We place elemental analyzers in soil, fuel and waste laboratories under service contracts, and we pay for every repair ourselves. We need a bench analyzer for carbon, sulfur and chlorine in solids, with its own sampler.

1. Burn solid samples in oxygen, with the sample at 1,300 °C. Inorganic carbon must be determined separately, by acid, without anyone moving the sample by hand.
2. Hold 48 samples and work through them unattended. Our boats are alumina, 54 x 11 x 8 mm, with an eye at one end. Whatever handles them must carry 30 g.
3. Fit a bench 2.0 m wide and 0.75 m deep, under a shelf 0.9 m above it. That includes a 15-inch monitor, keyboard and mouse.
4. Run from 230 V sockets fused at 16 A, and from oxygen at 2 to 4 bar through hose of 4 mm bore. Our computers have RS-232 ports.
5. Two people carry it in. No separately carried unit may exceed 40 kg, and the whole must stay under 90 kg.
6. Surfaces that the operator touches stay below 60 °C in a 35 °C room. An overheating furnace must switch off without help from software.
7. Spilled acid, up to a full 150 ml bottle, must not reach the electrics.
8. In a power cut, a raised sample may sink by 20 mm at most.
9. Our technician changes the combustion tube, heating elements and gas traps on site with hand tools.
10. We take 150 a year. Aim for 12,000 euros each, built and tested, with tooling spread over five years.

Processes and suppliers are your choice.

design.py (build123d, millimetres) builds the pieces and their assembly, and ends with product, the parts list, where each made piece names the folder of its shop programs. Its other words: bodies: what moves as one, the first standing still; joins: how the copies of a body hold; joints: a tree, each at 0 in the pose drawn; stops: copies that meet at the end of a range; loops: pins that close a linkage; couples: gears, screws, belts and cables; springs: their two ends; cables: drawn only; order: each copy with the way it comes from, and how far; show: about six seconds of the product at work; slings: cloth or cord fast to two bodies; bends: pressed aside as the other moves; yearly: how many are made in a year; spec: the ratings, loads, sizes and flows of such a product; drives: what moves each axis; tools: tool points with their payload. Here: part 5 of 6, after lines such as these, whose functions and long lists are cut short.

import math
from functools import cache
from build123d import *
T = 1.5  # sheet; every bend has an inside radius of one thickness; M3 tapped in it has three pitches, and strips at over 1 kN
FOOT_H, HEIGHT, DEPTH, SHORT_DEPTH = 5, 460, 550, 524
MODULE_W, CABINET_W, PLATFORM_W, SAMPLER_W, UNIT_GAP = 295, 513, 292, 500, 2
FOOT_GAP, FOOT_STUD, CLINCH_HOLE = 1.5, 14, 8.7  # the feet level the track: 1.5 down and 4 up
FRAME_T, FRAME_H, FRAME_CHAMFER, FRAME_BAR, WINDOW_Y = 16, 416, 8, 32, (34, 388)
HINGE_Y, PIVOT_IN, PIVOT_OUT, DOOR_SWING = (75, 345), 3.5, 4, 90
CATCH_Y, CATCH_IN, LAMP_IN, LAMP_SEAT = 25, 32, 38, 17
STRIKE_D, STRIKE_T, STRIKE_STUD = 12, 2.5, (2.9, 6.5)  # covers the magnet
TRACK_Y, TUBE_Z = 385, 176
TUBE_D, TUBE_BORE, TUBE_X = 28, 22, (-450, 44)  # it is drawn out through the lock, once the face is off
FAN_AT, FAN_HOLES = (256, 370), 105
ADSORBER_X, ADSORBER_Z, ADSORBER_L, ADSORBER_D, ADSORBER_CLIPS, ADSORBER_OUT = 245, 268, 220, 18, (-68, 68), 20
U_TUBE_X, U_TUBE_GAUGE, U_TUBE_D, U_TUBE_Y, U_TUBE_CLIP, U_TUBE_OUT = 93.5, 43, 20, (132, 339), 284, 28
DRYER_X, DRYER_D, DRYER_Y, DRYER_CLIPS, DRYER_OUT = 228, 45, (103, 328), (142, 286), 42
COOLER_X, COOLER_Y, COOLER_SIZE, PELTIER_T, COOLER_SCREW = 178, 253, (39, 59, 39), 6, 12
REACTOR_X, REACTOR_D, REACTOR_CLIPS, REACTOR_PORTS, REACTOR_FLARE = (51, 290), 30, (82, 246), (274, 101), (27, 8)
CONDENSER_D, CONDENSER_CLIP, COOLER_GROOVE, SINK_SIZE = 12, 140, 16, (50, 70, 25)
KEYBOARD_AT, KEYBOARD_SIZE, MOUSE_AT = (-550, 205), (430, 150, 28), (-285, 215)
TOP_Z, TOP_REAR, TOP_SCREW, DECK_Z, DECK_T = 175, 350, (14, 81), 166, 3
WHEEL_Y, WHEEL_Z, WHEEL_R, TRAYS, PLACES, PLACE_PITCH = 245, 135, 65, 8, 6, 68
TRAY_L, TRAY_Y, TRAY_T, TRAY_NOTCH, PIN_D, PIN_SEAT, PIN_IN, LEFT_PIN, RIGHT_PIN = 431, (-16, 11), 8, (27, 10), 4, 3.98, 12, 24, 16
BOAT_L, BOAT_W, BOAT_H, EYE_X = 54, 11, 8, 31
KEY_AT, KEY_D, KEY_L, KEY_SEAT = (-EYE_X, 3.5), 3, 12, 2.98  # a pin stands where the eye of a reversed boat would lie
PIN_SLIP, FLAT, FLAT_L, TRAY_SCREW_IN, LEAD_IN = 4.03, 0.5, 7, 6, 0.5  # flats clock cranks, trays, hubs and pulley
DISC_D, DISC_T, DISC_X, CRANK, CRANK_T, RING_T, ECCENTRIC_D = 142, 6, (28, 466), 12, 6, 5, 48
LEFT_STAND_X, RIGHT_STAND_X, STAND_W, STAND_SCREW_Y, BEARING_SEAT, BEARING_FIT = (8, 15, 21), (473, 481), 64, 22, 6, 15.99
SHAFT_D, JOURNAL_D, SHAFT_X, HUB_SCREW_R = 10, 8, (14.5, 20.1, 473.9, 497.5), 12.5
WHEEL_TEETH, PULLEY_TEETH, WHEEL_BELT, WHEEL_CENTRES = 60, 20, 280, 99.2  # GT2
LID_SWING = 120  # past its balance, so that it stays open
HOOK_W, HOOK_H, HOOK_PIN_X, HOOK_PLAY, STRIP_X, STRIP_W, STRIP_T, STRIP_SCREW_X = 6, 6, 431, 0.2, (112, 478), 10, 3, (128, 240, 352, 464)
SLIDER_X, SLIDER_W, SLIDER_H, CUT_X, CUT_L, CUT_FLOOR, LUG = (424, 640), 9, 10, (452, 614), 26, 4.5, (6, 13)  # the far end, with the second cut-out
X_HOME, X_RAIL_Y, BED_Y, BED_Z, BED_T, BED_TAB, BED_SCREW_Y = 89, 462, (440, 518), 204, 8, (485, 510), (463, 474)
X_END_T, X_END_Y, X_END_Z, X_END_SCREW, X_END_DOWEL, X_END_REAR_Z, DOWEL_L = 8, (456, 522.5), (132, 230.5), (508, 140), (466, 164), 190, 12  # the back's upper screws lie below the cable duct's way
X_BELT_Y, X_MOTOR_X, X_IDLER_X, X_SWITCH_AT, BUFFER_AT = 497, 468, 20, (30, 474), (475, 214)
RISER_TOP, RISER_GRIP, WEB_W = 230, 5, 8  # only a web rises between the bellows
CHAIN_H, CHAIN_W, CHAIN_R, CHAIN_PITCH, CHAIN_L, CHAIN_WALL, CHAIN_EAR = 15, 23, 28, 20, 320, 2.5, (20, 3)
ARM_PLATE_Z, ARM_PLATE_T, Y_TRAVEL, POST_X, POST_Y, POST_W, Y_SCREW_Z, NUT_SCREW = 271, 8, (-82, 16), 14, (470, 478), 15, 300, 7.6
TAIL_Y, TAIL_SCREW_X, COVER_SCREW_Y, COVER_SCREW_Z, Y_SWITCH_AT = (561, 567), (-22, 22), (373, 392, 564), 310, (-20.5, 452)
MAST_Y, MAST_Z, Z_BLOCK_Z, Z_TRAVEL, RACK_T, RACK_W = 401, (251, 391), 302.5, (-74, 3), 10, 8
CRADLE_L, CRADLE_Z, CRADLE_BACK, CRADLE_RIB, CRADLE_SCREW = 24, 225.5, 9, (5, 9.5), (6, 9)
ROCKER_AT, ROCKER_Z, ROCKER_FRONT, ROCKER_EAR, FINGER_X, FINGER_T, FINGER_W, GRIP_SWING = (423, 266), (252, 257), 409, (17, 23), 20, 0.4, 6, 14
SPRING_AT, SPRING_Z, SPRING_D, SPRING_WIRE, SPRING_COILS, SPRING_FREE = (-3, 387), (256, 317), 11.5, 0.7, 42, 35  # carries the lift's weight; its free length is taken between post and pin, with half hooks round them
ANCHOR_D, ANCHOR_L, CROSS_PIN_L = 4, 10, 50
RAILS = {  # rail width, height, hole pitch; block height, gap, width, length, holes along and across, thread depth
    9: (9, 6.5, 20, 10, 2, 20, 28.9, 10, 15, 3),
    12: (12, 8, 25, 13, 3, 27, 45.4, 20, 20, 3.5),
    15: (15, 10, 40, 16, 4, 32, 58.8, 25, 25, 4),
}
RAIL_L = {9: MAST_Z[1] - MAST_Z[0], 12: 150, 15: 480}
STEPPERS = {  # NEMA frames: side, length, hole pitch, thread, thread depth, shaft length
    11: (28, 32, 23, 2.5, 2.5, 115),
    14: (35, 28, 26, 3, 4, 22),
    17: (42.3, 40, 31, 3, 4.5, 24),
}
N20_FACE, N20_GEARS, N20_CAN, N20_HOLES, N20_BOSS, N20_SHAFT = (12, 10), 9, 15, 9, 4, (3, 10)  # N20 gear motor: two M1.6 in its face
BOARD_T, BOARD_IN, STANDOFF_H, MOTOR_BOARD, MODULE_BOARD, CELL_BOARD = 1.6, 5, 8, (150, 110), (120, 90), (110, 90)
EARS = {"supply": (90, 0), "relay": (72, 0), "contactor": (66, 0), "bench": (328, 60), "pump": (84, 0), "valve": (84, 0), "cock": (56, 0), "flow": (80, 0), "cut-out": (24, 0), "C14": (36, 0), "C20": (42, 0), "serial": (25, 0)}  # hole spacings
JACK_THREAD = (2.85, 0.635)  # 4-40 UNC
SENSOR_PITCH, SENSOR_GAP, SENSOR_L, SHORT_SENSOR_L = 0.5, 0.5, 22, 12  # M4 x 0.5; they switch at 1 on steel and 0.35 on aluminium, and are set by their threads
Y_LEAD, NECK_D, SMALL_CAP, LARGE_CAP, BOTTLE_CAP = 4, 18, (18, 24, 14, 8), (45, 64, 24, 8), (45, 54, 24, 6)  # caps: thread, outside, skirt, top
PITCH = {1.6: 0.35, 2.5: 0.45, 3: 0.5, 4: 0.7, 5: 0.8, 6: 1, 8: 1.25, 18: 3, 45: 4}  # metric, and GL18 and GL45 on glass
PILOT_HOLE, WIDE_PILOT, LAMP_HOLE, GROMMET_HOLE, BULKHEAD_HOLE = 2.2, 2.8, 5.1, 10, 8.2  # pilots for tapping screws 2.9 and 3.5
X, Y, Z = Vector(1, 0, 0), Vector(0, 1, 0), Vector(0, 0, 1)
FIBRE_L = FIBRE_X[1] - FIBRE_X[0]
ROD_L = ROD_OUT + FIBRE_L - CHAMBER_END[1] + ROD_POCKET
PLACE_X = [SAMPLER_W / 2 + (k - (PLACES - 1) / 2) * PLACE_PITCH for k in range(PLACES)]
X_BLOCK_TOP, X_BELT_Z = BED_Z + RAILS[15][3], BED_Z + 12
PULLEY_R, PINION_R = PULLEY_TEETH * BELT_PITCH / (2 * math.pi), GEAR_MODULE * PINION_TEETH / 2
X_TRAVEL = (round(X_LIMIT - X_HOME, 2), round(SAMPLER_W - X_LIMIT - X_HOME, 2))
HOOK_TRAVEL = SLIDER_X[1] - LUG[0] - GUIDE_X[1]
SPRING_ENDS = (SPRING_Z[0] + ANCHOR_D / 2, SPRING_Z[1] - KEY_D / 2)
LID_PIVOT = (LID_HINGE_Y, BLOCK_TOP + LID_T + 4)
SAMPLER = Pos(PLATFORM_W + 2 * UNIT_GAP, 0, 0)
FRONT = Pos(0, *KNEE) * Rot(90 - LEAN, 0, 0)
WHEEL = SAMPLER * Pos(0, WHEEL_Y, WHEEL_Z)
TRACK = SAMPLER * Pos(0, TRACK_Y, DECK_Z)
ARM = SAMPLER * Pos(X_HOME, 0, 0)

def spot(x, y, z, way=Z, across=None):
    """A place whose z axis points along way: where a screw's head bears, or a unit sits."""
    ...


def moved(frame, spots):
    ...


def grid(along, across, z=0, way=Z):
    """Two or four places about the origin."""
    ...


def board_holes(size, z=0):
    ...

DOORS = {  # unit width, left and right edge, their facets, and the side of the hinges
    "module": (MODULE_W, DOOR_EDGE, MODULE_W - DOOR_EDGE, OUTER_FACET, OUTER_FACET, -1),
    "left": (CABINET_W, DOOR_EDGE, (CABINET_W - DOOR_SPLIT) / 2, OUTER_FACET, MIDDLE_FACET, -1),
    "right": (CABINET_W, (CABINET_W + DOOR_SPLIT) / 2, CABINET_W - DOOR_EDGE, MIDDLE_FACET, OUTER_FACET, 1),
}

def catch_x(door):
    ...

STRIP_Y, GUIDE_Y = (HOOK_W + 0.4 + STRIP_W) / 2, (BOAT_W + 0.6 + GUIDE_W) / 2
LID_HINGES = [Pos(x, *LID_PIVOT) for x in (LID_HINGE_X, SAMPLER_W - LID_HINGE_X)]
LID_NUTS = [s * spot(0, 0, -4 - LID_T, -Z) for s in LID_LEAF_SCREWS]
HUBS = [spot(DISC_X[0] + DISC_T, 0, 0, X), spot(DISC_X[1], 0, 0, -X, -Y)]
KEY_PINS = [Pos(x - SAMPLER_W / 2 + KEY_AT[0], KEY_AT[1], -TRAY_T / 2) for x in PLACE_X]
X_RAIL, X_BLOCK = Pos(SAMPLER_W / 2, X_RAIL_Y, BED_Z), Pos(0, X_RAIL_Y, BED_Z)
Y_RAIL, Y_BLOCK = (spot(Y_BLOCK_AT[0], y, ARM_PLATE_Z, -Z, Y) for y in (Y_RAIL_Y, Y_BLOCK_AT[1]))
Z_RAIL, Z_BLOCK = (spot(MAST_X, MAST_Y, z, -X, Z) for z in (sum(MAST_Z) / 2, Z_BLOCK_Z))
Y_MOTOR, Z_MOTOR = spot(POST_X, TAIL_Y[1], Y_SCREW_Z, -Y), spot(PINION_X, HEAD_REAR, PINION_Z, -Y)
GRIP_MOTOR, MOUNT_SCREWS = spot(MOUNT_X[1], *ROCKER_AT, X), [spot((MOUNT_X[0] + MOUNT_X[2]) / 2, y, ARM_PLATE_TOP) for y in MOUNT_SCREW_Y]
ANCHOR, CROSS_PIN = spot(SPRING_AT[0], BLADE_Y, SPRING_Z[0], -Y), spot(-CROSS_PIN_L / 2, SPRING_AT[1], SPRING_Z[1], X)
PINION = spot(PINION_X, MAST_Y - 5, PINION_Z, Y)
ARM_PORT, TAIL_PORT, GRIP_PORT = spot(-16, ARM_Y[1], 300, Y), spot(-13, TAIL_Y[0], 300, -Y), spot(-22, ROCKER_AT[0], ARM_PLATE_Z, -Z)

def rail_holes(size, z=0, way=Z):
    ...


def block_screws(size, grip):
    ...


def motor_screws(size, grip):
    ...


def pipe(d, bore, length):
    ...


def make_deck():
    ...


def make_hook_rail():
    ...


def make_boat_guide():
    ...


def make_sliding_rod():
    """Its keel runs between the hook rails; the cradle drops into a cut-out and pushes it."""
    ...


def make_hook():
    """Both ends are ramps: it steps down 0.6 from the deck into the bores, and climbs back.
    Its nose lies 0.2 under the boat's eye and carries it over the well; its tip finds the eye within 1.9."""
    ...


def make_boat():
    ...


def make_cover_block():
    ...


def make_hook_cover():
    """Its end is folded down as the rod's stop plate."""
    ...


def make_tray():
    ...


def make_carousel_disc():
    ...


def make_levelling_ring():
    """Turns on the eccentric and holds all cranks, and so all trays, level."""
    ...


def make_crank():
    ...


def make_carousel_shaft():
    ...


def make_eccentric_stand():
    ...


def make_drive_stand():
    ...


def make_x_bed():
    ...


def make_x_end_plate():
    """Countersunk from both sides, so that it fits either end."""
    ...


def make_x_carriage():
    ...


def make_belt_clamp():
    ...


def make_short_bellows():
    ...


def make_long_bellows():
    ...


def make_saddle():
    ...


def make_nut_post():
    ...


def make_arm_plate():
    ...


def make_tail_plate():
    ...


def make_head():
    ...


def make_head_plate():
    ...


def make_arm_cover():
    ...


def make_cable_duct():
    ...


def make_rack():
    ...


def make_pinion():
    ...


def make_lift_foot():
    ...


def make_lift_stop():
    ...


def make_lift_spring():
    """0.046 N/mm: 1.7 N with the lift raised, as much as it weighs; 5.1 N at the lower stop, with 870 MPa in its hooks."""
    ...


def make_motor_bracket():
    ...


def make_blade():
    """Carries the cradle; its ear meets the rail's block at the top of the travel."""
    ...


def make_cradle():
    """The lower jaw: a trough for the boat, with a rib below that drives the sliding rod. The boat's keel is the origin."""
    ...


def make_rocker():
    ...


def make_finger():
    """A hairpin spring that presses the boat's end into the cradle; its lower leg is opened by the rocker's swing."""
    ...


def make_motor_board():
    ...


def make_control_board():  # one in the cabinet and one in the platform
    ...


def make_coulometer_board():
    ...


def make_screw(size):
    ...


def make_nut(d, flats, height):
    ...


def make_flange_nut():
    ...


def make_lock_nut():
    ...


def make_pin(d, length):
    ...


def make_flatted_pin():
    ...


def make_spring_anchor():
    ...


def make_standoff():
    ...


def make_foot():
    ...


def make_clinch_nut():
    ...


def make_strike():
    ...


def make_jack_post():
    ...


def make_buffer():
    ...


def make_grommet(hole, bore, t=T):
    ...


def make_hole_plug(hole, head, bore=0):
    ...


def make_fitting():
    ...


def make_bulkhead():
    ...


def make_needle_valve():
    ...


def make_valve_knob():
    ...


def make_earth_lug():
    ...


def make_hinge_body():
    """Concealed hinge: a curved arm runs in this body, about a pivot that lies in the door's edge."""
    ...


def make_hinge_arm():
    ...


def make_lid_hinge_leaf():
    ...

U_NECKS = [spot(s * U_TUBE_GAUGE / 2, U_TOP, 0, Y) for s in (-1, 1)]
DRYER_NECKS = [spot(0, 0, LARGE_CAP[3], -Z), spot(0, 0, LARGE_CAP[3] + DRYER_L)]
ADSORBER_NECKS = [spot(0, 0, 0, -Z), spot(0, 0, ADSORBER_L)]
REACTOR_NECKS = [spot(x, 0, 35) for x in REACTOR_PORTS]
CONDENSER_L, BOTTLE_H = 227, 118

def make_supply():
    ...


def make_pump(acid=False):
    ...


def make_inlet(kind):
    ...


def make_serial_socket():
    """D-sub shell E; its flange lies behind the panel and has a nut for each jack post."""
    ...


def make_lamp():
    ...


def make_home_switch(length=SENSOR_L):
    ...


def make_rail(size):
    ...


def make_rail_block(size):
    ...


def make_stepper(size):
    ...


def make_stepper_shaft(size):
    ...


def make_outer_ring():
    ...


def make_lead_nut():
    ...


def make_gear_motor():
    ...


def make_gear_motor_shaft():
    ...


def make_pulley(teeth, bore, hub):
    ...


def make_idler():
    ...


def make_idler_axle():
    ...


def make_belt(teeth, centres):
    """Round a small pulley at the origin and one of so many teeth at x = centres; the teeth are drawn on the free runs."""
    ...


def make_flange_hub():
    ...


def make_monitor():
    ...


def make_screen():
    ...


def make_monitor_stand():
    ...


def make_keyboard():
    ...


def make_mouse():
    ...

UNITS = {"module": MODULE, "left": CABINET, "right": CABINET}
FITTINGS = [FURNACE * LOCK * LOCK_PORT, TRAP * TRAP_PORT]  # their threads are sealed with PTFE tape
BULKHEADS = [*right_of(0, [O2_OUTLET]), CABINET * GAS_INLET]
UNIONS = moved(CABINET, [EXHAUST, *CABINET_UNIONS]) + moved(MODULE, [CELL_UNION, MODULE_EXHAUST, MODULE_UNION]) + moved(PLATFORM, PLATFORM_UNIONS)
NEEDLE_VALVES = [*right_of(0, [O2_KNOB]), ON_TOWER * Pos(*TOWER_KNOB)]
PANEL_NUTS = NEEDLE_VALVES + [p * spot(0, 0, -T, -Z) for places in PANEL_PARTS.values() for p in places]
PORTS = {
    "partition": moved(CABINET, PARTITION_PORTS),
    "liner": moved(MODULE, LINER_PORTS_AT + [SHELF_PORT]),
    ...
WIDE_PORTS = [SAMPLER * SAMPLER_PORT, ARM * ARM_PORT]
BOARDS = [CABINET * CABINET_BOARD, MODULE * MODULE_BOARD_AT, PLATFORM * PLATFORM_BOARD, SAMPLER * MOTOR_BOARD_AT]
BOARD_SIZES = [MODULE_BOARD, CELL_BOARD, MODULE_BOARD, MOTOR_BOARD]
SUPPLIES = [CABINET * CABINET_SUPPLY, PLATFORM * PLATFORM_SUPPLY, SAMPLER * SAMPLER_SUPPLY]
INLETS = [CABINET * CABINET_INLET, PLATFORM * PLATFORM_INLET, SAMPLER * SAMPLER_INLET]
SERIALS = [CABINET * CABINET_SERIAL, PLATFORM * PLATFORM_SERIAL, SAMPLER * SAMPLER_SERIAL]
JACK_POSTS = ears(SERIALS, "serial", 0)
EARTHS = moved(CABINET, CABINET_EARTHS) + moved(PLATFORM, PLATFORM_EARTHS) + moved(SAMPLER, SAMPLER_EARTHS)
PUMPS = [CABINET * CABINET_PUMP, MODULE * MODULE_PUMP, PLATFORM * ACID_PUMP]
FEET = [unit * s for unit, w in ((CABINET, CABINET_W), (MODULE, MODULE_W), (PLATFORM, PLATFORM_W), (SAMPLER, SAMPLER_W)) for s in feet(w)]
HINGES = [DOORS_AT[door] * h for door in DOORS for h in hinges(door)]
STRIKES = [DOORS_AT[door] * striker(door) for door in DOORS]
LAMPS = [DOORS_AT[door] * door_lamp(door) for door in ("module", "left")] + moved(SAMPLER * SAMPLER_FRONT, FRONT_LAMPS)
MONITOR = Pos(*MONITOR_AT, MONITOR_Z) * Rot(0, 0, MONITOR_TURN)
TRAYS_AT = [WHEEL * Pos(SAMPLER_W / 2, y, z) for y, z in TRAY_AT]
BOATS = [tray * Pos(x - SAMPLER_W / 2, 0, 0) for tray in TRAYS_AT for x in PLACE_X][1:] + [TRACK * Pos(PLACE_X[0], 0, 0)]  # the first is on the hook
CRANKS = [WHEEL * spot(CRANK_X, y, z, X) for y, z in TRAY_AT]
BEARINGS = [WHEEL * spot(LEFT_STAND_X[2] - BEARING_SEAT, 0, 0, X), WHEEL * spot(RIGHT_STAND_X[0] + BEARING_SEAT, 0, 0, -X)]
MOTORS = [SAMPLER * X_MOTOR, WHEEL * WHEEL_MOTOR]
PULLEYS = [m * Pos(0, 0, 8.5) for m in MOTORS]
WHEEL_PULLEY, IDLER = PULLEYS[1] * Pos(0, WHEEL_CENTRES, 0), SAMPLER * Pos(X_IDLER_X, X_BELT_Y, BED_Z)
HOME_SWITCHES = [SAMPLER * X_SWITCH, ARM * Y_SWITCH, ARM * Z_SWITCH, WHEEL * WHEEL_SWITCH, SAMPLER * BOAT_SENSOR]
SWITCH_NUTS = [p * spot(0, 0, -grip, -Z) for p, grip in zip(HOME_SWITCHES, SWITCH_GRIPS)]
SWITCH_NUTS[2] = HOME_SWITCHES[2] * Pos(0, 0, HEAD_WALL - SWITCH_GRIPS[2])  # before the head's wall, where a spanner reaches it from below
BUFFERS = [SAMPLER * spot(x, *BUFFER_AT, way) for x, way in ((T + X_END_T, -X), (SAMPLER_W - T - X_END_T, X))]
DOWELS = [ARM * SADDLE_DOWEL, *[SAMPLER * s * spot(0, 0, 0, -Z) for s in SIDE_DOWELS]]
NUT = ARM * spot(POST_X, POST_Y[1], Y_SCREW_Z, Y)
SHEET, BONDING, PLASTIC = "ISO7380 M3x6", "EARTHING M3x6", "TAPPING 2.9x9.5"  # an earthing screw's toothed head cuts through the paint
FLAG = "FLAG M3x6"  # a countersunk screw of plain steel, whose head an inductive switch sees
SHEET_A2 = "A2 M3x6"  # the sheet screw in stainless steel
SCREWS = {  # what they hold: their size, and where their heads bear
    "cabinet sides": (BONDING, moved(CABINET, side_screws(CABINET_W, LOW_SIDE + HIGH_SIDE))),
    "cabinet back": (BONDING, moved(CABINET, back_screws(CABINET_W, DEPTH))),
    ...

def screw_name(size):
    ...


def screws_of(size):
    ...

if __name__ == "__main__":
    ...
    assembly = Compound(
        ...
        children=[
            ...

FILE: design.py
            *[SAMPLER * p * make_lid_hinge_leaf() for p in LID_HINGES],  # Lid hinge leaf
            *[SAMPLER * p * make_lock_nut() for p in LID_NUTS],  # Lid nut
            TRACK * make_deck(),  # Deck-1
            *[TRACK * Pos(0, s * STRIP_Y, 0) * make_hook_rail() for s in (-1, 1)],  # Hook rail
            *[TRACK * Pos(0, s * GUIDE_Y, 0) * make_boat_guide() for s in (-1, 1)],  # Boat guide
            TRACK * make_hook(),  # Hook-1
            TRACK * make_sliding_rod(),  # Sliding rod-1
            TRACK * make_cover_block(),  # Cover block-1
            TRACK * make_hook_cover(),  # Hook cover-1
            WHEEL * make_eccentric_stand(),  # Eccentric stand-1
            WHEEL * make_drive_stand(),  # Drive stand-1
            *[p * make_outer_ring() for p in BEARINGS],  # Bearing outer ring
            *[p * pipe(10.6, JOURNAL_D, 5) for p in BEARINGS],  # Bearing inner ring
            WHEEL * spot(0, 0, 0, X) * make_carousel_shaft(),  # Carousel shaft-1
            *[WHEEL * spot(x, 0, 0, X) * make_carousel_disc() for x in DISC_X],  # Carousel disc
            *[WHEEL * p * make_flange_hub() for p in HUBS],  # Flange hub
            WHEEL * spot(LEFT_STAND_X[1] + 0.5, 0, -CRANK, X) * make_levelling_ring(),  # Levelling ring-1
            *[p * make_tray() for p in TRAYS_AT],  # Tray
            *[p * make_crank() for p in CRANKS],  # Crank
            *[p * Pos(0, -CRANK, -CRANK_T) * make_pin(PIN_D, 2 * CRANK_T) for p in CRANKS],  # Crank pin
            *[p * spot(PIN_IN - TRAY_L / 2, 0, 0, -X, -Y) * make_flatted_pin() for p in TRAYS_AT],  # Long tray pin
            *[p * s * make_pin(KEY_D, KEY_L) for p in TRAYS_AT for s in KEY_PINS],  # Key pin
            *[p * spot(TRAY_L / 2 - PIN_IN, 0, 0, X) * make_pin(PIN_D, RIGHT_PIN) for p in TRAYS_AT],  # Short tray pin
            *[p * make_boat() for p in BOATS],  # Boat
            *[p * make_stepper(17) for p in MOTORS],  # Large stepper
            *[p * make_stepper_shaft(17) for p in MOTORS],  # Large stepper shaft
            *[p * make_pulley(PULLEY_TEETH, 5, 16) for p in PULLEYS],  # Motor pulley
            WHEEL_PULLEY * make_pulley(WHEEL_TEETH, JOURNAL_D, 20),  # Carousel pulley-1
            PULLEYS[1] * Pos(0, 0, 11.5) * Rot(0, 0, 90) * make_belt(WHEEL_TEETH, WHEEL_CENTRES),  # Carousel belt-1
            IDLER * Pos(0, 0, X_BELT_Z - BED_Z) * make_belt(PULLEY_TEETH, X_MOTOR_X - X_IDLER_X),  # X belt-1
            IDLER * make_idler(),  # Idler-1
            IDLER * make_idler_axle(),  # Idler axle-1
            SAMPLER * make_x_bed(),  # X bed-1
            *[SAMPLER * Pos(x, 0, 0) * make_x_end_plate() for x in (T, SAMPLER_W - T - X_END_T)],  # X end plate
            *[p * make_buffer() for p in BUFFERS],  # Buffer
            SAMPLER * X_RAIL * make_rail(15),  # X rail-1
            ARM * X_BLOCK * make_rail_block(15),  # X block-1
            ARM * make_x_carriage(),  # X carriage-1
            ARM * make_belt_clamp(),  # Belt clamp-1
            SAMPLER * Pos(T, 0, 0) * make_short_bellows(),  # Short bellows-1
            ARM * Pos(WEB_W / 2, 0, 0) * make_long_bellows(),  # Long bellows-1
            *[p * make_pin(PIN_D, DOWEL_L) for p in DOWELS],  # Dowel
            ARM * make_saddle(),  # Saddle-1
            ARM * make_nut_post(),  # Nut post-1
            ARM * make_cable_duct(),  # Cable duct-1
            ARM * Y_BLOCK * make_rail_block(12),  # Y block-1
            ARM * Y_RAIL * make_rail(12),  # Y rail-1
            ARM * Y_MOTOR * make_stepper(11),  # Y motor-1
            ARM * Y_MOTOR * make_stepper_shaft(11),  # Lead screw-1
            NUT * make_lead_nut(),  # Lead nut-1
            ARM * make_arm_plate(),  # Arm plate-1
            ARM * make_tail_plate(),  # Tail plate-1
            ARM * make_head(),  # Head-1
            ARM * make_head_plate(),  # Head plate-1
            ARM * make_arm_cover(),  # Arm cover-1
            ARM * Z_MOTOR * make_stepper(14),  # Z motor-1
            ARM * Z_MOTOR * make_stepper_shaft(14),  # Z motor shaft-1
            ARM * PINION * make_pinion(),  # Pinion-1
            ARM * Z_BLOCK * make_rail_block(9),  # Z block-1
            ARM * Z_RAIL * make_rail(9),  # Z rail-1
            ARM * make_rack(),  # Rack-1
            ARM * make_lift_foot(),  # Lift foot-1
            ARM * make_lift_stop(),  # Lift stop-1
            ARM * make_blade(),  # Blade-1
            ARM * Pos(0, TRACK_Y, CRADLE_Z) * make_cradle(),  # Cradle-1
            ARM * Pos(*SPRING_AT, SPRING_ENDS[0]) * make_lift_spring(),  # Lift spring-1
            ARM * ANCHOR * make_spring_anchor(),  # Spring anchor-1
            ARM * CROSS_PIN * make_pin(KEY_D, CROSS_PIN_L),  # Cross pin-1
            ARM * make_motor_bracket(),  # Motor bracket-1
            ARM * GRIP_MOTOR * make_gear_motor(),  # Gripper motor-1
            ARM * GRIP_MOTOR * make_gear_motor_shaft(),  # Gripper motor shaft-1
            ARM * make_rocker(),  # Rocker-1
            *[ARM * Pos(s * FINGER_X, 0, 0) * make_finger() for s in (-1, 1)],  # Finger
            *[p * make_home_switch() for p in HOME_SWITCHES[:3]],  # Home switch
            HOME_SWITCHES[3] * make_home_switch(SHORT_SENSOR_L),  # Index switch-1
            HOME_SWITCHES[4] * make_home_switch(),  # Boat sensor-1
            *[p * make_nut(4, 7, 2) for p in SWITCH_NUTS],  # Sensor nut
            *[p * Pos(0, 0, STANDOFF_H) * make_control_board() for p in BOARDS[::2]],  # Control board
            BOARDS[1] * Pos(0, 0, STANDOFF_H) * make_coulometer_board(),  # Coulometer board-1
            BOARDS[3] * Pos(0, 0, STANDOFF_H) * make_motor_board(),  # Motor board-1
            *[p * s * make_standoff() for p, size in zip(BOARDS, BOARD_SIZES) for s in board_holes(size)],  # Standoff
            *[p * make_supply() for p in SUPPLIES],  # Power supply
            INLETS[0] * make_inlet("C20"),  # Furnace inlet-1
            *[p * make_inlet("C14") for p in INLETS[1:]],  # Mains inlet
            *[p * make_serial_socket() for p in SERIALS],  # Serial socket
            *[p * make_jack_post() for p in JACK_POSTS],  # Jack post
            *[p * make_earth_lug() for p in EARTHS],  # Earth lug
            *[p * make_flange_nut() for p in EARTHS],  # Earth nut
            *[p * make_pump() for p in PUMPS[:2]],  # Pump
            PUMPS[2] * make_pump(True),  # Acid pump-1
            *[p * make_lamp() for p in LAMPS],  # Lamp
            *[p * make_fitting() for p in FITTINGS],  # Hose fitting
            *[p * make_bulkhead() for p in BULKHEADS],  # Bulkhead fitting
            *[p * make_bulkhead() for p in UNIONS],  # Sample gas union
            *[p * make_needle_valve() for p in NEEDLE_VALVES],  # Needle valve
            *[p * make_valve_knob() for p in NEEDLE_VALVES],  # Valve knob
            *[p * make_nut(8, 13, 4) for p in PANEL_NUTS],  # Panel nut
            *[p * make_grommet(GROMMET_HOLE, 7) for row in PORTS.values() for p in row],  # Grommet
            *[p * make_hole_plug(14, 17, 9.2) for p in WIDE_PORTS],  # Strain relief
            ARM * TAIL_PORT * make_grommet(14, 10, TAIL_Y[1] - TAIL_Y[0]),  # Wide grommet-1
            ARM * GRIP_PORT * make_grommet(6, 4, ARM_PLATE_T),  # Small grommet-1
            *[p * make_hinge_body() for p in HINGES],  # Hinge body
            *[p * make_hinge_arm() for p in HINGES],  # Hinge arm
            *[UNITS[door] * FRONT * Pos(catch_x(door), CATCH_Y, FRAME_T - 3) * make_pin(8, 3) for door in DOORS],  # Door magnet
            *[p * make_foot() for p in FEET],  # Foot
            *[p * spot(0, 0, -T, -Z) * make_clinch_nut() for p in FEET],  # Clinch nut
            *[p * make_strike() for p in STRIKES],  # Door strike
            MONITOR * make_monitor(),  # Monitor-1
            MONITOR * make_screen(),  # Screen-1
            MONITOR * make_monitor_stand(),  # Monitor stand-1
            Pos(*KEYBOARD_AT, HEIGHT) * make_keyboard(),  # Keyboard-1
            Pos(*MOUSE_AT, HEIGHT) * make_mouse(),  # Mouse-1
            *[p * make_screw("ISO10642 M3x6") for p in screws_of("ISO10642 M3x6")],  # Countersunk screw M3x6
            *[p * make_screw("ISO10642 M3x8") for p in screws_of("ISO10642 M3x8")],  # Countersunk screw M3x8
            *[p * make_screw("ISO10642 M3x12") for p in screws_of("ISO10642 M3x12")],  # Countersunk screw M3x12
            *[p * make_screw("ISO10642 M3x16") for p in screws_of("ISO10642 M3x16")],  # Countersunk screw M3x16
            *[p * make_screw("ISO10642 M3x40") for p in screws_of("ISO10642 M3x40")],  # Countersunk screw M3x40
            *[p * make_screw("ISO4026 M2.5x3") for p in screws_of("ISO4026 M2.5x3")],  # Set screw M2.5x3, thread lock
            *[p * make_screw("ISO4026 M3x3") for p in screws_of("ISO4026 M3x3")],  # Set screw M3x3, thread lock
            *[p * make_screw("ISO4026 M3x4") for p in screws_of("ISO4026 M3x4")],  # Set screw M3x4, thread lock
            *[p * make_screw("ISO4026 M3x5") for p in screws_of("ISO4026 M3x5")],  # Set screw M3x5, thread lock
            *[p * make_screw("ISO4026 M3x6") for p in screws_of("ISO4026 M3x6")],  # Set screw M3x6, thread lock
            *[p * make_screw("ISO4026 M3x8") for p in screws_of("ISO4026 M3x8")],  # Set screw M3x8, thread lock
            *[p * make_screw("ISO4762 M1.6x3") for p in screws_of("ISO4762 M1.6x3")],  # Cap screw M1.6x3
            *[p * make_screw("ISO4762 M2.5x8") for p in screws_of("ISO4762 M2.5x8")],  # Cap screw M2.5x8
            *[p * make_screw("ISO4762 M2.5x12") for p in screws_of("ISO4762 M2.5x12")],  # Cap screw M2.5x12
            *[p * make_screw("ISO4762 M3x6") for p in screws_of("ISO4762 M3x6")],  # Cap screw M3x6
            *[p * make_screw("ISO4762 M3x8") for p in screws_of("ISO4762 M3x8")],  # Cap screw M3x8
            *[p * make_screw("ISO4762 M3x12") for p in screws_of("ISO4762 M3x12")],  # Cap screw M3x12
            *[p * make_screw("ISO4762 M3x20") for p in screws_of("ISO4762 M3x20")],  # Cap screw M3x20
            *[p * make_screw("ISO4762 M3x30") for p in screws_of("ISO4762 M3x30")],  # Cap screw M3x30
            *[p * make_screw("ISO4762 M3x50") for p in screws_of("ISO4762 M3x50")],  # Cap screw M3x50
            *[p * make_screw("ISO4762 M4x6") for p in screws_of("ISO4762 M4x6")],  # Cap screw M4x6
            *[p * make_screw("ISO4762 M4x35") for p in screws_of("ISO4762 M4x35")],  # Cap screw M4x35
            *[p * make_screw("ISO7380 M3x5") for p in screws_of("ISO7380 M3x5")],  # Button screw M3x5
            *[p * make_screw("ISO7380 M3x6") for p in screws_of("ISO7380 M3x6")],  # Button screw M3x6
            *[p * make_screw("ISO7380 M3x8") for p in screws_of("ISO7380 M3x8")],  # Button screw M3x8
            *[p * make_screw("ISO7380 M3x10") for p in screws_of("ISO7380 M3x10")],  # Button screw M3x10
            *[p * make_screw("ISO7380 M3x12") for p in screws_of("ISO7380 M3x12")],  # Button screw M3x12
            *[p * make_screw("ISO7380 M4x8") for p in screws_of("ISO7380 M4x8")],  # Button screw M4x8
            *[p * make_screw("ISO10642 M3x6") for p in screws_of(FLAG)],  # Flag screw M3x6
            *[p * make_screw(SHEET) for p in screws_of(SHEET_A2)],  # Stainless screw M3x6
            *[p * make_screw("EARTHING M3x6") for p in screws_of("EARTHING M3x6")],  # Earthing screw M3x6
            *[p * make_screw("TAPPING 2.9x9.5") for p in screws_of("TAPPING 2.9x9.5")],  # Tapping screw 2.9x9.5
            *[p * make_screw("TAPPING 3.5x13") for p in screws_of("TAPPING 3.5x13")],  # Tapping screw 3.5x13
        ]
    )


# ======================================================================== product


def xyz(place):
    return [round(c, 3) for c in (place.position if isinstance(place, Location) else place)]


def axis_of(place):
    return xyz(Plane(place).z_dir)


def copies(name, *numbers):
    return [f"{name}-{k}" for k in numbers]


def first(*names):
    return [f"{name}-1" for name in names]


def screws(*uses):
    """The copies of these sets of screws, each with its place."""
    found, count = {}, {}
    for use, (size, spots) in SCREWS.items():
        for s in spots:
            count[size] = count.get(size, 0) + 1
            if use in uses:
                found[f"{screw_name(size)}-{count[size]}"] = s
    return found


def grommets(wall):
    before = sum(len(PORTS[w]) for w in list(PORTS)[: list(PORTS).index(wall)])
    return {f"Grommet-{before + k + 1}": p for k, p in enumerate(PORTS[wall])}


def some(name, places, *numbers):
    return {f"{name}-{k}": places[k - 1] for k in numbers or range(1, len(places) + 1)}


def threads(spots, d, depth, male=False, start=0, pitch=None):
    return [{"male": male, "d": d, "pitch": pitch or PITCH[d], "from": xyz(s * Pos(0, 0, -start)), "to": xyz(s * Pos(0, 0, -start - depth))} for s in spots]


def stud(d, length, pitch=None):
    return threads([Pos()], d, length, True, pitch=pitch)


def made(material, finish, *names, **more):
    return {name: {"folder": name.lower().replace(" ", "_"), "material": material, "finish": finish, **more} for name in names}


def unit(bought, material, finish, grams, thread=None, **more):
    return {"bought": bought, "material": material, "finish": finish, "grams": grams, **({"threads": thread} if thread else {}), **more}


PALE, GREY, DARK, RED = "#d6d9d4 paint", "#aab1b0 paint", "#5b626c paint", "#e0223a plastic"
STEEL, SHEET_ALU, ALU, STAINLESS, POM = "steel DC01", "aluminium 5052-H32", "aluminium 6061-T6", "stainless steel 304", "acetal (POM)"
RAIL_NAMES = {size: f"profile rail and carriage miniature {size}, {RAIL_L[size]} long" + ", tapped from below" * (size > 9) for size in RAILS}
LARGE_STEPPER, SMALL_STEPPER = "NEMA stepper motor 17, 42 x 40, round shaft 5, 0.42 N m, 1 A", "NEMA stepper motor 14, 35 x 28, round shaft 5, 0.12 N m, 0.8 A"
SCREW_STEPPER, GEAR_MOTOR = "lead screw stepper motor NEMA 11, 28 x 32, 0.06 N m, 0.67 A, Tr5 x 4, 115 long, with nut", "micro metal gear motor N20, 12 V, 30 rpm, 0.06 N m, shaft 3 with a flat"
DOOR_HINGE, LID_HINGE = "concealed hinge 90 degrees, with curved arm and stop", "screw-on hinge 16 wide with stop at 120 degrees"
MONITOR_NAME, SWITCH_NAME = "15 inch TFT monitor with stand", "snap-in mains switch, 2-pole, 6 A, 230 V, with red lit rocker"
BREAKER_NAME = "snap-in thermal circuit breaker and mains switch, 2-pole, 16 A, 230 V, with rocker"
TRAP_NAME, DRYER_NAME, ADSORBER_NAME = "U-tube 20 mm, GL18, filled with copper wool", "drying tube 45 x 209, GL45, filled with magnesium perchlorate", "adsorber tube 18 x 220, GL18, filled with charcoal"
SMALL_CAP_NAME, LARGE_CAP_NAME, IDLER_NAME = "screw cap GL18 with hose connector", "screw cap GL45 with hose connector", "timing idler GT2, 20 teeth, on ball bearings, with M5 axle"
ACID_CAP_NAME = "screw cap GL18 with a ferrule for 2 mm tube"

PIECES = {
    **made(STEEL, DARK, "Cabinet floor", "Module floor", "Platform floor", "Sampler floor"),
    **made(STEEL, PALE, "Cabinet top", "Cabinet back", "Module top", "Module back", "Platform back", "Sampler back", "Sampler top", "Beam wall", "Sampler left side", "Sampler right side", "Beam cap", "Lock panel"),
    **made(STEEL, GREY, "Platform deck", "Tower front", "Splash wall"),
    **made(STEEL, "zinc steel", "Partition", "Link strap", "Corner strap", "Belt clamp"),
    **made("mild steel S235", "zinc steel", "Trap bracket"),
    **made(SHEET_ALU, PALE, "Left panel", "Module right panel", "Arm cover", "Cable duct", "Hook cover", "Chain trough"),
    **made(SHEET_ALU, GREY, "Platform left side", "Platform right side", "Heater guard"),
    **made(SHEET_ALU, "black paint", "Liner", "Shelf", "Head plate"),
    **made(SHEET_ALU, "aluminium", "Heat shield"),
    **made("ABS", "#d6d9d4 plastic", "Cabinet frame", "Module frame", "Left door", "Right door", "Module door", "Sampler front"),
    **made("acrylic", "#f8500f plastic", "Left grip plate", "Right door plate", "Module grip plate"),
    **made("acrylic", "clear", "Lid flap", "Lid pane"),
    **made(STAINLESS, "stainless steel", "Furnace end", "Furnace shell", "Deck", "Hook rail", "Boat guide", "Blade", "Lift stop", "Carousel shaft", "Dust trap"),
    **made("stainless spring steel 301", "stainless steel", "Finger", flexible=True),
    **made(ALU, "aluminium", "Gas lock", "Lock face", "Cooler block", "Heater block", "Lid handle", "Sliding rod", "Cover block", "Eccentric stand", "Drive stand", "Crank", "X bed", "X end plate", "X carriage"),
    **made(ALU, "aluminium", "Saddle", "Nut post", "Arm plate", "Tail plate", "Head", "Cradle", "Rocker", "Lift foot", "Motor bracket"),
    **made("spring steel", "zinc steel", "Lift spring"),
    **made(ALU, "black anodised aluminium", "Tray"),
    **made("brass C360", "brass", "Pinion"),
    **made("stainless steel 303", "stainless steel", "Rack"),
    **made(POM, "black plastic", "Left end block", "Right end block", "Carousel disc", "Levelling ring"),
    **made("PVC", "#596069 plastic", "Cell socket"),
    **made("PTFE", "#c9c4ae plastic", "Cell pot", "Cell lid"),
    **made("FR4", "green plastic", "Control board", "Coulometer board", "Motor board"),
    **{screw_name(size): {"bought": size} for size, _ in SCREWS.values()},
    screw_name(BONDING): unit("earthing screw M3 x 6, button head with paint-cutting teeth", "steel", "zinc steel", 0.5, stud(3, 6)),
    screw_name(FLAG): {"bought": "ISO10642 M3x6"},
    # the screws of the track, the lift and the furnace are A2 like the pieces that they hold, and go in with anti-seize paste
    screw_name(SHEET_A2): {"bought": SHEET, "material": STAINLESS, "finish": "stainless steel"},
    **{screw_name(size): {"bought": size, "material": STAINLESS, "finish": "stainless steel"} for size in (SCREWS[use][0] for use in ("deck", "hook rails", "boat guides", "hook cover", "rack", "lift stop", "cradle"))},
    "Clinch nut": {"bought": "CLINCH M6"},
    "Door strike": unit("strike for a magnet catch, 12 x 2.5, with a self-tapping stud 2.9 x 6.5", "steel", "zinc steel", 2.4, stud(*STRIKE_STUD, -1.06)),
    "Jack post": unit("D-sub jack post 4-40 UNC, 4.8 high", "brass", "nickel", 0.8, stud(JACK_THREAD[0], 6, JACK_THREAD[1])),
    "Reactor seal": {"bought": "ORING 30x2", "material": "rubber FKM"},
    "Tie rod": {"bought": f"ROD M5x{FIBRE_L + 20}"},
    "Tie nut": {"bought": "ISO4032 M5"},
    "Locator nut": {"bought": "ISO4032 M4"},
    "Panel nut": {"bought": "ISO4035 M8", "material": "brass", "finish": "nickel"},  # of the same metal as the sockets, fittings and valves that it holds
    "Sensor nut": unit("thin nut M4 x 0.5, 7 across flats", STAINLESS, "stainless steel", 0.5, threads([Pos(0, 0, 2)], 4, 2, pitch=SENSOR_PITCH)),
    "Lid nut": {"bought": "ISO10511 M3"},
    "Earth nut": unit("serrated flange nut M4", "steel", "zinc steel", 1.2, threads([Pos(0, 0, 4.5)], 4, 4.5)),
    "Tube seal": {"bought": "ORING 28x2.5", "material": "rubber FKM"},
    "Cell seal": {"bought": "ORING 55x2.5", "material": "rubber FKM"},
    "Bearing outer ring": {"bought": "BEARING 688-2RS"},
    "Bearing inner ring": {"bought": "BEARING 688-2RS"},
    "Crank pin": {"bought": f"ISO2338 {PIN_D}x{2 * CRANK_T}"},
    "Long tray pin": unit(f"D-shaft {PIN_D} x {LEFT_PIN}, flat {PIN_D - FLAT}, ends chamfered", "stainless steel 303", "ground steel", 2.2),
    "Key pin": {"bought": f"ISO2338 {KEY_D}x{KEY_L}"},
    "Cross pin": {"bought": f"ISO2338 {KEY_D}x{CROSS_PIN_L}"},
    "Dowel": {"bought": f"ISO2338 {PIN_D}x{DOWEL_L}"},
    "Spring anchor": unit("spring anchor M3 x 7, post 4 x 10 with a groove", "stainless steel 303", "stainless steel", 1.5, stud(3, 7)),
    "Short tray pin": {"bought": f"ISO2338 {PIN_D}x{RIGHT_PIN}"},
    "Door magnet": {"bought": "MAGNET 8x3"},
    "Buffer": {"bought": "FOOT 10x3"},
    "Lamp": {"bought": "LED 5", "finish": "green plastic"},
    "Foot": unit("levelling foot M6 x 14, hexagon 17, with rubber sole and a locking patch, 100 kg", "steel", "black steel", 8, threads([Pos(0, 0, FOOT_GAP)], 6, FOOT_STUD, True)),
    "Thumb screw": unit("knurled thumb screw M4 x 16, with collar, head 16 x 9.5", "stainless steel 303", "stainless steel", 9, stud(4, 16)),
    "Standoff": unit("brass board spacer M3 x 8, stud 6", "brass", "brass", 1.8, stud(3, 6) + threads([Pos(0, 0, STANDOFF_H)], 3, 6)),
    "Grommet": unit("push-in rubber grommet, hole 10, bore 7", "rubber", "black rubber", 0.7, flexible=True),
    "Wide grommet": unit("push-in rubber grommet, hole 14, bore 10", "rubber", "black rubber", 1.1, flexible=True),
    "Small grommet": unit("push-in rubber grommet, hole 6, bore 4", "rubber", "black rubber", 0.3, flexible=True),
    "Strain relief": unit("split strain relief bushing, hole 14, grips a bundle of 9", "PA6", "black plastic", 1),
    "Hole plug": unit("hole plug 10 mm, flat head 13", "PA6", "black plastic", 0.5),
    "Snap bushing": unit("snap bushing 16 mm, bore 10", "PA6", "white plastic", 1),
    "Hose fitting": unit("hose barb fitting M5, for hose of 4 inside, 250 C", "stainless steel 316", "stainless steel", 2.3, stud(5, 4)),
    "Cell fitting": unit("hose barb fitting M6 x 12, for hose of 4 inside", "PEEK", "#c9c4ae plastic", 1.3, stud(6, 12)),
    "Dip tube": unit("gas inlet tube 4 x 88, M6 x 12, with a barb for hose of 4 inside", "PEEK", "#c9c4ae plastic", 1.9, stud(6, 12)),
    "Bulkhead fitting": unit("bulkhead fitting M8, two barbs for hose of 4 inside", "brass", "nickel", 9, stud(8, 12)),
    "Sample gas union": unit("acid-proof bulkhead union M8, two barbs for hose of 4 inside", "PVDF", "white plastic", 2, stud(8, 12)),
    "Needle valve": unit("panel needle valve M8, two barbs for hose of 4 inside", "brass", "nickel", 30, threads([Pos(0, 0, 5)], 8, 5 + T, True)),
    "Valve knob": unit("push-on knob 14, for a spindle of 4", "PA6", "dark grey plastic", 1.6),
    "Signal socket": unit("circular panel socket M8, 4-pole, 4 A, with its keyed cable plug", "brass", "nickel", 6, stud(8, 12)),
    "Electrode socket": unit("insulated panel socket 4 mm, M8", "brass", "brass", 4, stud(8, 12)),
    "Earth lug": unit("crimp ring terminal M4, 1.5-2.5 mm2", "copper", "tin", 0.5),

    **{name: unit(f"pipe clip {d} mm", "PA6", "black plastic", d / 12) for name, d in (("Adsorber clip", ADSORBER_D), ("Trap clip", U_TUBE_D), ("Condenser clip", CONDENSER_D), ("Dryer clip", DRYER_D))},
    "Reactor clip": unit(f"pipe clip {REACTOR_D} mm, low", "PA6", "black plastic", 1.9),
    **{f"{name} clip strap": unit(f"snap-on closing strap for a pipe clip {d} mm", "PA6", "black plastic", d / 32) for name, d in (("Trap", U_TUBE_D), ("Dryer", DRYER_D))},
    "Hinge body": unit(DOOR_HINGE, "zinc", "nickel", 45),
    "Hinge arm": unit(DOOR_HINGE, "zinc", "nickel", 22),
    "Lid hinge post": unit(LID_HINGE, "PA6-GF30", "black plastic", 8),
    "Lid hinge leaf": unit(LID_HINGE, "PA6-GF30", "black plastic", 2),
    "Insulation": unit("vacuum-formed ceramic fibre chamber 200 x 280, 1600 C", "ceramic fibre", "white ceramic", 3000),
    "Combustion tube": unit(f"alumina tube 28 x 22 x {TUBE_X[1] - TUBE_X[0]}, ends ground and chamfered", "ceramic", "#efe8d4 ceramic", 450),
    "Heating rod": unit(f"silicon carbide heating rod, double spiral, 12 x {ROD_L}, cold end 132, 58 V 500 W", "silicon carbide", "dark grey ceramic", 85),
    "Rod holder": unit("ceramic lead-in sleeve for a 12 mm heating rod", "ceramic", "white ceramic", 14),
    "Rod clamp": unit("insulated spring clamp with two straps for a 12 mm double spiral heating rod, 300 C", STAINLESS, "stainless steel", 12),
    "Thermocouple": unit("thermocouple type S in a ceramic sheath, 140 long, M5", "ceramic", "white ceramic", 20, stud(5, 4)),
    "Hook": unit("alumina feed hook 6 x 6 x 326", "ceramic", "#f0e2b8 ceramic", 44),
    "Boat": unit("alumina combustion boat 54 x 11 x 8 with eye, 1600 C", "ceramic", "#e8ecec ceramic", 4.5),
    "Infrared bench": unit("NDIR gas bench for CO2 and SO2, 24 V 10 W", ALU, "aluminium", 2200),
    "Valve block": unit("gas block with pressure regulator, flow sensor, a proportional and a solenoid valve 24 V 2 W", "brass", "aluminium", 520),
    "Flow sensor": unit("thermal mass flow sensor 0 to 5 l/min, 24 V 0.5 W, output 0 to 5 V", "PPS-GF40", "black plastic", 45),
    "Temperature limiter": unit("safety temperature limiter for thermocouple type S, 24 V 2 W, latches open at 1550 C or on a broken couple", "PC", "light grey plastic", 130),
    "Wash bottle": unit("gas washing bottle 100 ml with collar, frit and two barbs, for 30 ml of sulfuric acid", "glass", "clear", 115),
    "Heat sink": unit("heat sink 50 x 70 x 25 with fan, 24 V 1 W, 0.9 K/W", ALU, "black anodised aluminium", 140, threads(grid(2 * COOLER_SCREW, 0, 0, -Z), 3, 6)),
    "Cooler pad": unit("soft thermal gap pad 59 x 21 x 2, self-adhesive, 3 W/m K", "silicone", "light grey rubber", 5, flexible=True),
    "Heater pad": unit("soft thermal gap pad 40 x 15 x 1, self-adhesive, 3 W/m K, 200 C", "silicone", "light grey rubber", 1.5, flexible=True),
    "Heater spacer": unit("steatite spacer 8 x 3.4 x 4", "ceramic", "white ceramic", 0.45),
    "Anode": unit("silver generator electrode 4 x 88, M6", "silver", "stainless steel", 14, stud(6, 12)),
    "Particle filter": unit("in-line particle filter 50 mm on an M3 stud", "PP", "white plastic", 35, stud(3, 6)),
    "Damper": unit("pulsation damper 40 x 70 on an M3 stud", "PP", "light grey plastic", 45, stud(3, 6)),
    "Pump": unit("diaphragm gas pump, 24 V 5 W, 3 l/min", "PPS-GF40", "dark grey plastic", 210),
    "Acid pump": unit("diaphragm dosing pump for acid, 24 V 5 W, 20 ml/min, ferrules for 2 mm tube", "PPS-GF40", "dark grey plastic", 210),
    "Selector cock": unit("three-way cock, bore 3, in a self-regulating heating jacket 24 V 5 W, 120 C", "PTFE", "white plastic", 95),  # turned by hand; drawn as one piece
    "Source valve": unit("3/2 solenoid valve, barbs for hose of 4 inside, bore 2, 24 V 2 W", "PTFE", "white plastic", 80),
    "Thermal cut-out": unit("bimetal thermal cut-out, opens at 150 C, reset by hand", STAINLESS, "stainless steel", 8),
    "Heater relay": unit("solid state relay 25 A, 230 V AC, control 24 V DC, on a heat spreader", ALU, "white plastic", 130),
    "Contactor": unit("contactor 2-pole 20 A, coil 24 V DC 2 W", "PA6", "light grey plastic", 190),
    "Power supply": unit("encapsulated power supply 230 V to 24 V 60 W, 2.5 A, with covered terminals", "PC", "black plastic", 280),
    "Furnace inlet": unit("IEC appliance inlet C20, 16 A, screwed", "PA6", "black plastic", 20),
    "Circuit breaker": unit(BREAKER_NAME, "PA6", "black plastic", 42),
    "Breaker rocker": unit(BREAKER_NAME, "PC", "black plastic", 4),
    "Mains inlet": unit("IEC appliance inlet C14, 10 A, with fuse, screwed", "PA6", "black plastic", 18),
    "Serial socket": unit("D-sub socket 9-pin, RS-232, with nuts 4-40", STEEL, "tin", 7, threads(grid(*EARS["serial"], -T), JACK_THREAD[0], 4, pitch=JACK_THREAD[1])),
    "Mains switch": unit(SWITCH_NAME, "PA6", "black plastic", 5.2),
    "Switch rocker": unit(SWITCH_NAME, "PC", RED, 1.8),
    "Fan": unit("axial fan 120 x 120 x 25, 24 V 4 W, metal frame", ALU, "black paint", 260, threads(grid(FAN_HOLES, FAN_HOLES, 0, -Z), 4, 25)),
    "Stirrer": unit("magnetic stirrer with Peltier cooler, 24 V 20 W", ALU, "aluminium", 480),  # its stirring bar and the electrolyte are left out
    "Electrode": unit("combination electrode for chloride: indicator, reference and platinum cathode, M8", "ceramic", "#c9c4ae ceramic", 22, stud(8, 16)),
    "Peltier plate": unit("Peltier cooling plate 39 x 59, 24 V 12 W", "ceramic", "white ceramic", 40),
    "Cartridge heater": unit("cartridge heater 8 x 48, 24 V 30 W with sensor, thermal fuse and grip", STAINLESS, "black plastic", 24),
    "Reactor": unit("heavy-wall borosilicate flow reactor 30 x 239 with two GL18 necks and condenser", "glass", "clear", 225, threads(REACTOR_NECKS, NECK_D, SMALL_CAP[2], True)),
    "Halogen trap": unit(TRAP_NAME, "glass", "clear", 120, threads(U_NECKS, NECK_D, SMALL_CAP[2], True)),
    "Copper wool": unit(TRAP_NAME, "copper", "#d98f86 paint", 40),
    "Dryer": unit(DRYER_NAME, "glass", "clear", 125, threads(moved(Pos(0, 0, -LARGE_CAP[3]), DRYER_NECKS), DRYER_D, LARGE_CAP[2], True)),
    "Desiccant": unit(DRYER_NAME, "ceramic", "white ceramic", 200),
    "Adsorber": unit(ADSORBER_NAME, "glass", "clear", 38, threads(ADSORBER_NECKS, NECK_D, SMALL_CAP[2], True)),
    "Charcoal": unit(ADSORBER_NAME, "carbon", "black paint", 15),
    "Small cap": unit(SMALL_CAP_NAME, "PBT-GF30", RED, 6, threads([Pos()], NECK_D, SMALL_CAP[2])),
    "Small cap connector": unit(SMALL_CAP_NAME, "PP", "white plastic", 1),
    "Acid cap": unit(ACID_CAP_NAME, "PBT-GF30", RED, 6, threads([Pos()], NECK_D, SMALL_CAP[2])),
    "Acid cap ferrule": unit(ACID_CAP_NAME, "PTFE", "white plastic", 2),
    "Large cap": unit(LARGE_CAP_NAME, "PBT-GF30", RED, 40, threads([Pos()], DRYER_D, LARGE_CAP[2])),
    "Large cap connector": unit(LARGE_CAP_NAME, "PP", "white plastic", 1),
    "Acid bottle": unit("laboratory bottle 150 ml, GL45", "glass", "clear", 130, threads([Pos(0, 0, BOTTLE_H)], DRYER_D, BOTTLE_CAP[2], True)),
    "Bottle cap": unit("screw cap GL45 with a hole", "PP", "#2a46e8 plastic", 16, threads([Pos()], DRYER_D, BOTTLE_CAP[2])),
    "Drip tray": unit("laboratory tray 124 x 124 x 40", "PP", "clear", 42),
    **{f"{axis} rail": unit(RAIL_NAMES[size], "bearing steel", "ground steel", grams, threads(rail_holes(size, 0, -Z), 3, 5) * (size > 9)) for axis, size, grams in (("X", 15, 510), ("Y", 12, 98), ("Z", 9, 53))},
    **{f"{axis} block": unit(RAIL_NAMES[size], "bearing steel", "ground steel", grams, threads(block_screws(size, 0), 3, RAILS[size][9])) for axis, size, grams in (("X", 15, 92), ("Y", 12, 54), ("Z", 9, 16))},
    "Large stepper": unit(LARGE_STEPPER, "steel", "black paint", 271, threads(motor_screws(17, 0), *STEPPERS[17][3:5])),
    "Large stepper shaft": unit(LARGE_STEPPER, "steel", "ground steel", 9),
    "Z motor": unit(SMALL_STEPPER, "steel", "black paint", 123, threads(motor_screws(14, 0), *STEPPERS[14][3:5])),
    "Z motor shaft": unit(SMALL_STEPPER, "steel", "ground steel", 7),
    "Y motor": unit(SCREW_STEPPER, "steel", "black paint", 100, threads(motor_screws(11, 0), *STEPPERS[11][3:5])),
    "Lead screw": unit(SCREW_STEPPER, "stainless steel 303", "ground steel", 22),
    "Lead nut": unit(SCREW_STEPPER, "brass", "brass", 7, threads([Pos(0, s * NUT_SCREW, 3) for s in (-1, 1)], 2.5, 3)),
    "Gripper motor": unit(GEAR_MOTOR, "steel", "zinc steel", 9.5, threads(grid(N20_HOLES, 0), 1.6, 2.1)),
    "Gripper motor shaft": unit(GEAR_MOTOR, "steel", "ground steel", 0.65),
    "Motor pulley": unit("timing pulley GT2, 20 teeth, 6 mm belt, bore 5", ALU, "aluminium", 6, threads([spot(0, 8, 3.5, Y)], 3, 5.5)),
    "Carousel pulley": unit("timing pulley GT2, 60 teeth, 6 mm belt, bore 8", ALU, "aluminium", 32, threads([spot(0, 10, 3.5, Y)], 3, 6)),
    "Idler": unit(IDLER_NAME, ALU, "aluminium", 5),
    "Idler axle": unit(IDLER_NAME, "steel", "black steel", 6, stud(5, 7)),
    "X belt": unit("timing belt round-tooth 2 mm, 6 wide, endless, 936 long, 468 teeth", "rubber", "black rubber", 7, flexible=True),
    "Carousel belt": unit(f"timing belt round-tooth 2 mm, 6 wide, endless, {WHEEL_BELT} long, {WHEEL_BELT // 2} teeth", "rubber", "black rubber", 2.1, flexible=True),
    "Flange hub": unit("flange coupling hub, bore 10, flange 32", "steel", "nickel", 26, threads([spot(0, 8, 8, Y)], 3, 3)),
    "Short bellows": unit("flat way cover bellows 68 wide, 18 pleats, closed 36, open 490", "fabric", "black rubber", 30),
    "Long bellows": unit("flat way cover bellows 68 wide, 18 pleats, closed 36, open 490", "fabric", "black rubber", 30),
    "Energy chain": unit(f"energy chain {CHAIN_H} x {CHAIN_W}, radius {CHAIN_R}, {CHAIN_L // CHAIN_PITCH} links of {CHAIN_PITCH}, with end brackets and tie combs", "PA6", "black plastic", 45, flexible=True),
    "Home switch": unit("inductive proximity switch M4 x 0.5, 22 long, range 1, 24 V, NPN", STAINLESS, "stainless steel", 3, stud(4, SENSOR_L, SENSOR_PITCH)),
    "Index switch": unit("inductive proximity switch M4 x 0.5, 12 long, range 1, 24 V, NPN", STAINLESS, "stainless steel", 1.1, stud(4, SHORT_SENSOR_L, SENSOR_PITCH)),
    "Boat sensor": unit("diffuse photoelectric sensor M4 x 0.5, 22 long, range 50, 24 V, NPN", STAINLESS, "stainless steel", 3, stud(4, SENSOR_L, SENSOR_PITCH)),
    # the computer itself and the leads to it are left out
    "Monitor": unit(MONITOR_NAME, "ABS", "#8f9ba0 plastic", 1300),
    "Screen": unit(MONITOR_NAME, "glass", "#16181e plastic", 700),
    "Monitor stand": unit(MONITOR_NAME, "ABS", "black plastic", 900),
    "Keyboard": unit("cordless PC keyboard with its cells", "ABS", "black plastic", 650),
    "Mouse": unit("cordless PC mouse with its cell", "ABS", "black plastic", 90),
}

# ---- what moves
DOOR_PIECES = {"module": ["Module door-1", "Module grip plate-1", "Lamp-1"], "left": ["Left door-1", "Left grip plate-1", "Lamp-2"], "right": ["Right door-1", "Right door plate-1"]}
DOOR_NUMBER = {door: k for k, door in enumerate(DOORS)}
TRAY_NUMBERS = range(1, TRAYS + 1)


def hinge_parts(part, door):
    return copies(f"Hinge {part}", 2 * DOOR_NUMBER[door] + 1, 2 * DOOR_NUMBER[door] + 2)


def boats_in(tray):
    return copies("Boat", *range(max((tray - 1) * PLACES, 1), tray * PLACES))


def keys_in(tray):
    return copies("Key pin", *range((tray - 1) * PLACES + 1, tray * PLACES + 1))


FED_BOAT = f"Boat-{TRAYS * PLACES}"
BODIES = {
    "frame": [],
    **{f"{door} door": [*DOOR_PIECES[door], *hinge_parts("arm", door), f"Door strike-{k + 1}", *screws(f"{door} leaves")] for door, k in DOOR_NUMBER.items()},
    "lid": [*first("Lid flap", "Lid handle"), *copies("Lid hinge leaf", 1, 2), *copies("Lid nut", 1, 2), *screws("lid leaves", "lid handle")],
    "carriage": [*first("X block", "X carriage", "Belt clamp", "Saddle", "Nut post", "Cable duct", "Y block", "Lead nut", "Short bellows", "Long bellows", "Dowel"), *screws("x carriage", "belt clamp", "saddle", "nut post", "y block", "lead nut", "duct", "chain head")],
    "arm": [
        *first("Y rail", "Y motor", "Arm plate", "Tail plate", "Head", "Head plate", "Arm cover", "Z motor", "Z block", "Gripper motor", "Motor bracket", "Cross pin", "Lift spring", "Wide grommet", "Small grommet"),
        *copies("Home switch", 2, 3),
        *copies("Sensor nut", 2, 3),
        "Strain relief-2",
        *screws("y rail", "y motor", "tail plate", "head", "z motor", "z block", "grip motor", "motor bracket", "head plate", "arm cover"),
    ],
    "lift": [*first("Z rail", "Rack", "Lift foot", "Lift stop", "Blade", "Cradle", "Spring anchor"), *screws("rack", "lift foot", "lift stop", "z flag", "blade", "cradle")],
    "fingers": [*first("Gripper motor shaft", "Rocker"), *copies("Finger", 1, 2), *screws("rocker", "fingers")],
    "rod": ["Sliding rod-1"],
    "hook": ["Hook-1"],
    "boat": [FED_BOAT],
    "carousel": [*first("Carousel shaft", "Carousel pulley"), *[c for name in ("Carousel disc", "Flange hub", "Bearing inner ring") for c in copies(name, 1, 2)], *screws("left hub", "right hub", "hubs", "index", "wheel pulley")],
    "levelling ring": ["Levelling ring-1"],
    **{f"tray {k}": [*[f"{name}-{k}" for name in ("Tray", "Crank", "Crank pin", "Long tray pin", "Short tray pin")], list(screws("cranks"))[k - 1], *screws(f"tray {k}"), *keys_in(k), *boats_in(k)] for k in TRAY_NUMBERS},
    "x rotor": ["Large stepper shaft-1", "Motor pulley-1", *screws("x pulley")],
    "x idler": ["Idler-1"],
    "y rotor": ["Lead screw-1"],
    "z rotor": ["Z motor shaft-1", "Pinion-1", *screws("pinion")],
    "carousel rotor": ["Large stepper shaft-2", "Motor pulley-2", *screws("motor pulley")],
}


def joint(name, kind, on, moves, at, axis=None, travel=None, **more):
    return {"name": name, "type": kind, "on": on, "moves": moves, "at": xyz(at), "axis": xyz(axis) if axis else axis_of(at), **({"range": list(travel)} if travel else {}), **more}


JOINTS = [
    joint("x", "slide", "frame", "carriage", ARM * X_BLOCK, X, X_TRAVEL),
    joint("y", "slide", "carriage", "arm", ARM * Y_BLOCK, Y, Y_TRAVEL),
    joint("z", "slide", "arm", "lift", ARM * Z_BLOCK, Z, Z_TRAVEL, after={"x": PLACE_X[0] - X_HOME, "y": Y_TRAVEL[1]}),  # the cradle goes down behind the boat
    joint("grip", "hinge", "arm", "fingers", ARM * Pos(ROCKER_EAR[0], *ROCKER_AT), X, (0, GRIP_SWING), after={"x": PLACE_X[0] - X_HOME, "boat": CRADLE_Z - DECK_Z}),  # with the boat in the cradle
    joint("carousel", "hinge", "frame", "carousel", WHEEL * Pos(SAMPLER_W / 2, 0, 0), X),
    joint("levelling ring", "hinge", "frame", "levelling ring", WHEEL * Pos(LEFT_STAND_X[1] + 3, 0, -CRANK), X),
    *[joint(f"tray {k}", "hinge", "carousel", f"tray {k}", TRAYS_AT[k - 1], X) for k in TRAY_NUMBERS],
    joint("feed", "slide", "frame", "rod", TRACK * Pos(SLIDER_X[0], 0, STRIP_T / 2), X, (-HOOK_TRAVEL, 0), lifts_off=True),
    # hook and boat lie loose on the deck, coupled by a pin in a slot and by the hook's tip in the boat's eye
    joint("hook pin", "slide", "rod", "hook", TRACK * Pos(HOOK_PIN_X, 0, HOOK_H + 2), X, (-HOOK_PLAY, HOOK_PLAY), lifts_off=True),
    joint("boat", "slide", "hook", "boat", TRACK * Pos(PLACE_X[0] + EYE_X, 0, BOAT_H), Z, (0, CRADLE_Z - DECK_Z), lifts_off=True, comes_out=True, after={"x": X_TRAVEL[1] / 2}),
    joint("x rotor", "hinge", "frame", "x rotor", MOTORS[0]),
    joint("x idler", "hinge", "frame", "x idler", IDLER),
    joint("y rotor", "hinge", "arm", "y rotor", ARM * Y_MOTOR),
    joint("z rotor", "hinge", "arm", "z rotor", ARM * Z_MOTOR),
    joint("carousel rotor", "hinge", "frame", "carousel rotor", MOTORS[1]),
    joint("lid", "hinge", "frame", "lid", SAMPLER * Pos(SAMPLER_W / 2, *LID_PIVOT), -X, (0, LID_SWING), holds_by="hand"),
    *[joint(f"{door} door", "hinge", "frame", f"{door} door", HINGES[2 * k], -Plane(HINGES[2 * k]).z_dir, (0, DOOR_SWING), holds_by="hand") for door, k in DOOR_NUMBER.items()],  # shut, each is held by its magnet
]
STOPS = [
    *[{"joint": "x", "at": at, "between": ["X block-1", f"Buffer-{k + 1}"]} for k, at in enumerate(X_TRAVEL)],
    *[{"joint": "y", "at": at, "between": first("Arm plate", "Nut post")} for at in Y_TRAVEL],
    *[{"joint": "z", "at": at, "between": first(name, "Z block")} for at, name in zip(Z_TRAVEL, ("Lift stop", "Blade"))],
    *[{"joint": "feed", "at": at, "between": first("Sliding rod", name)} for at, name in ((-HOOK_TRAVEL, "Boat guide"), (0, "Hook cover"))],
    {"joint": "grip", "at": 0, "between": first("Rocker", "Arm plate")},
    {"joint": "lid", "at": 0, "between": first("Lid flap", "Left end block")},
    {"joint": "lid", "at": LID_SWING, "between": first("Lid hinge leaf", "Lid hinge post")},
    *[{"joint": f"{door} door", "at": 0, "between": [f"Door strike-{k + 1}", f"Door magnet-{k + 1}"]} for door, k in DOOR_NUMBER.items()],
    *[{"joint": f"{door} door", "at": DOOR_SWING, "between": [hinge_parts(part, door)[0] for part in ("arm", "body")]} for door in DOORS],
]
COUPLINGS = [
    {"follows": "x rotor", "drive": "x", "ratio": round(math.degrees(1 / PULLEY_R), 4), "between": first("Motor pulley", "Belt clamp"), "belt": "X belt-1"},
    {"follows": "x idler", "drive": "x rotor", "between": first("Idler", "Motor pulley"), "belt": "X belt-1"},
    {"follows": "y rotor", "drive": "y", "ratio": -360 / Y_LEAD, "between": first("Lead screw", "Lead nut"), "unit": True},
    {"follows": "z rotor", "drive": "z", "ratio": round(-math.degrees(1 / PINION_R), 4), "between": first("Pinion", "Rack")},
    {"follows": "carousel rotor", "drive": "carousel", "between": ["Motor pulley-2", "Carousel pulley-1"], "belt": "Carousel belt-1"},
]
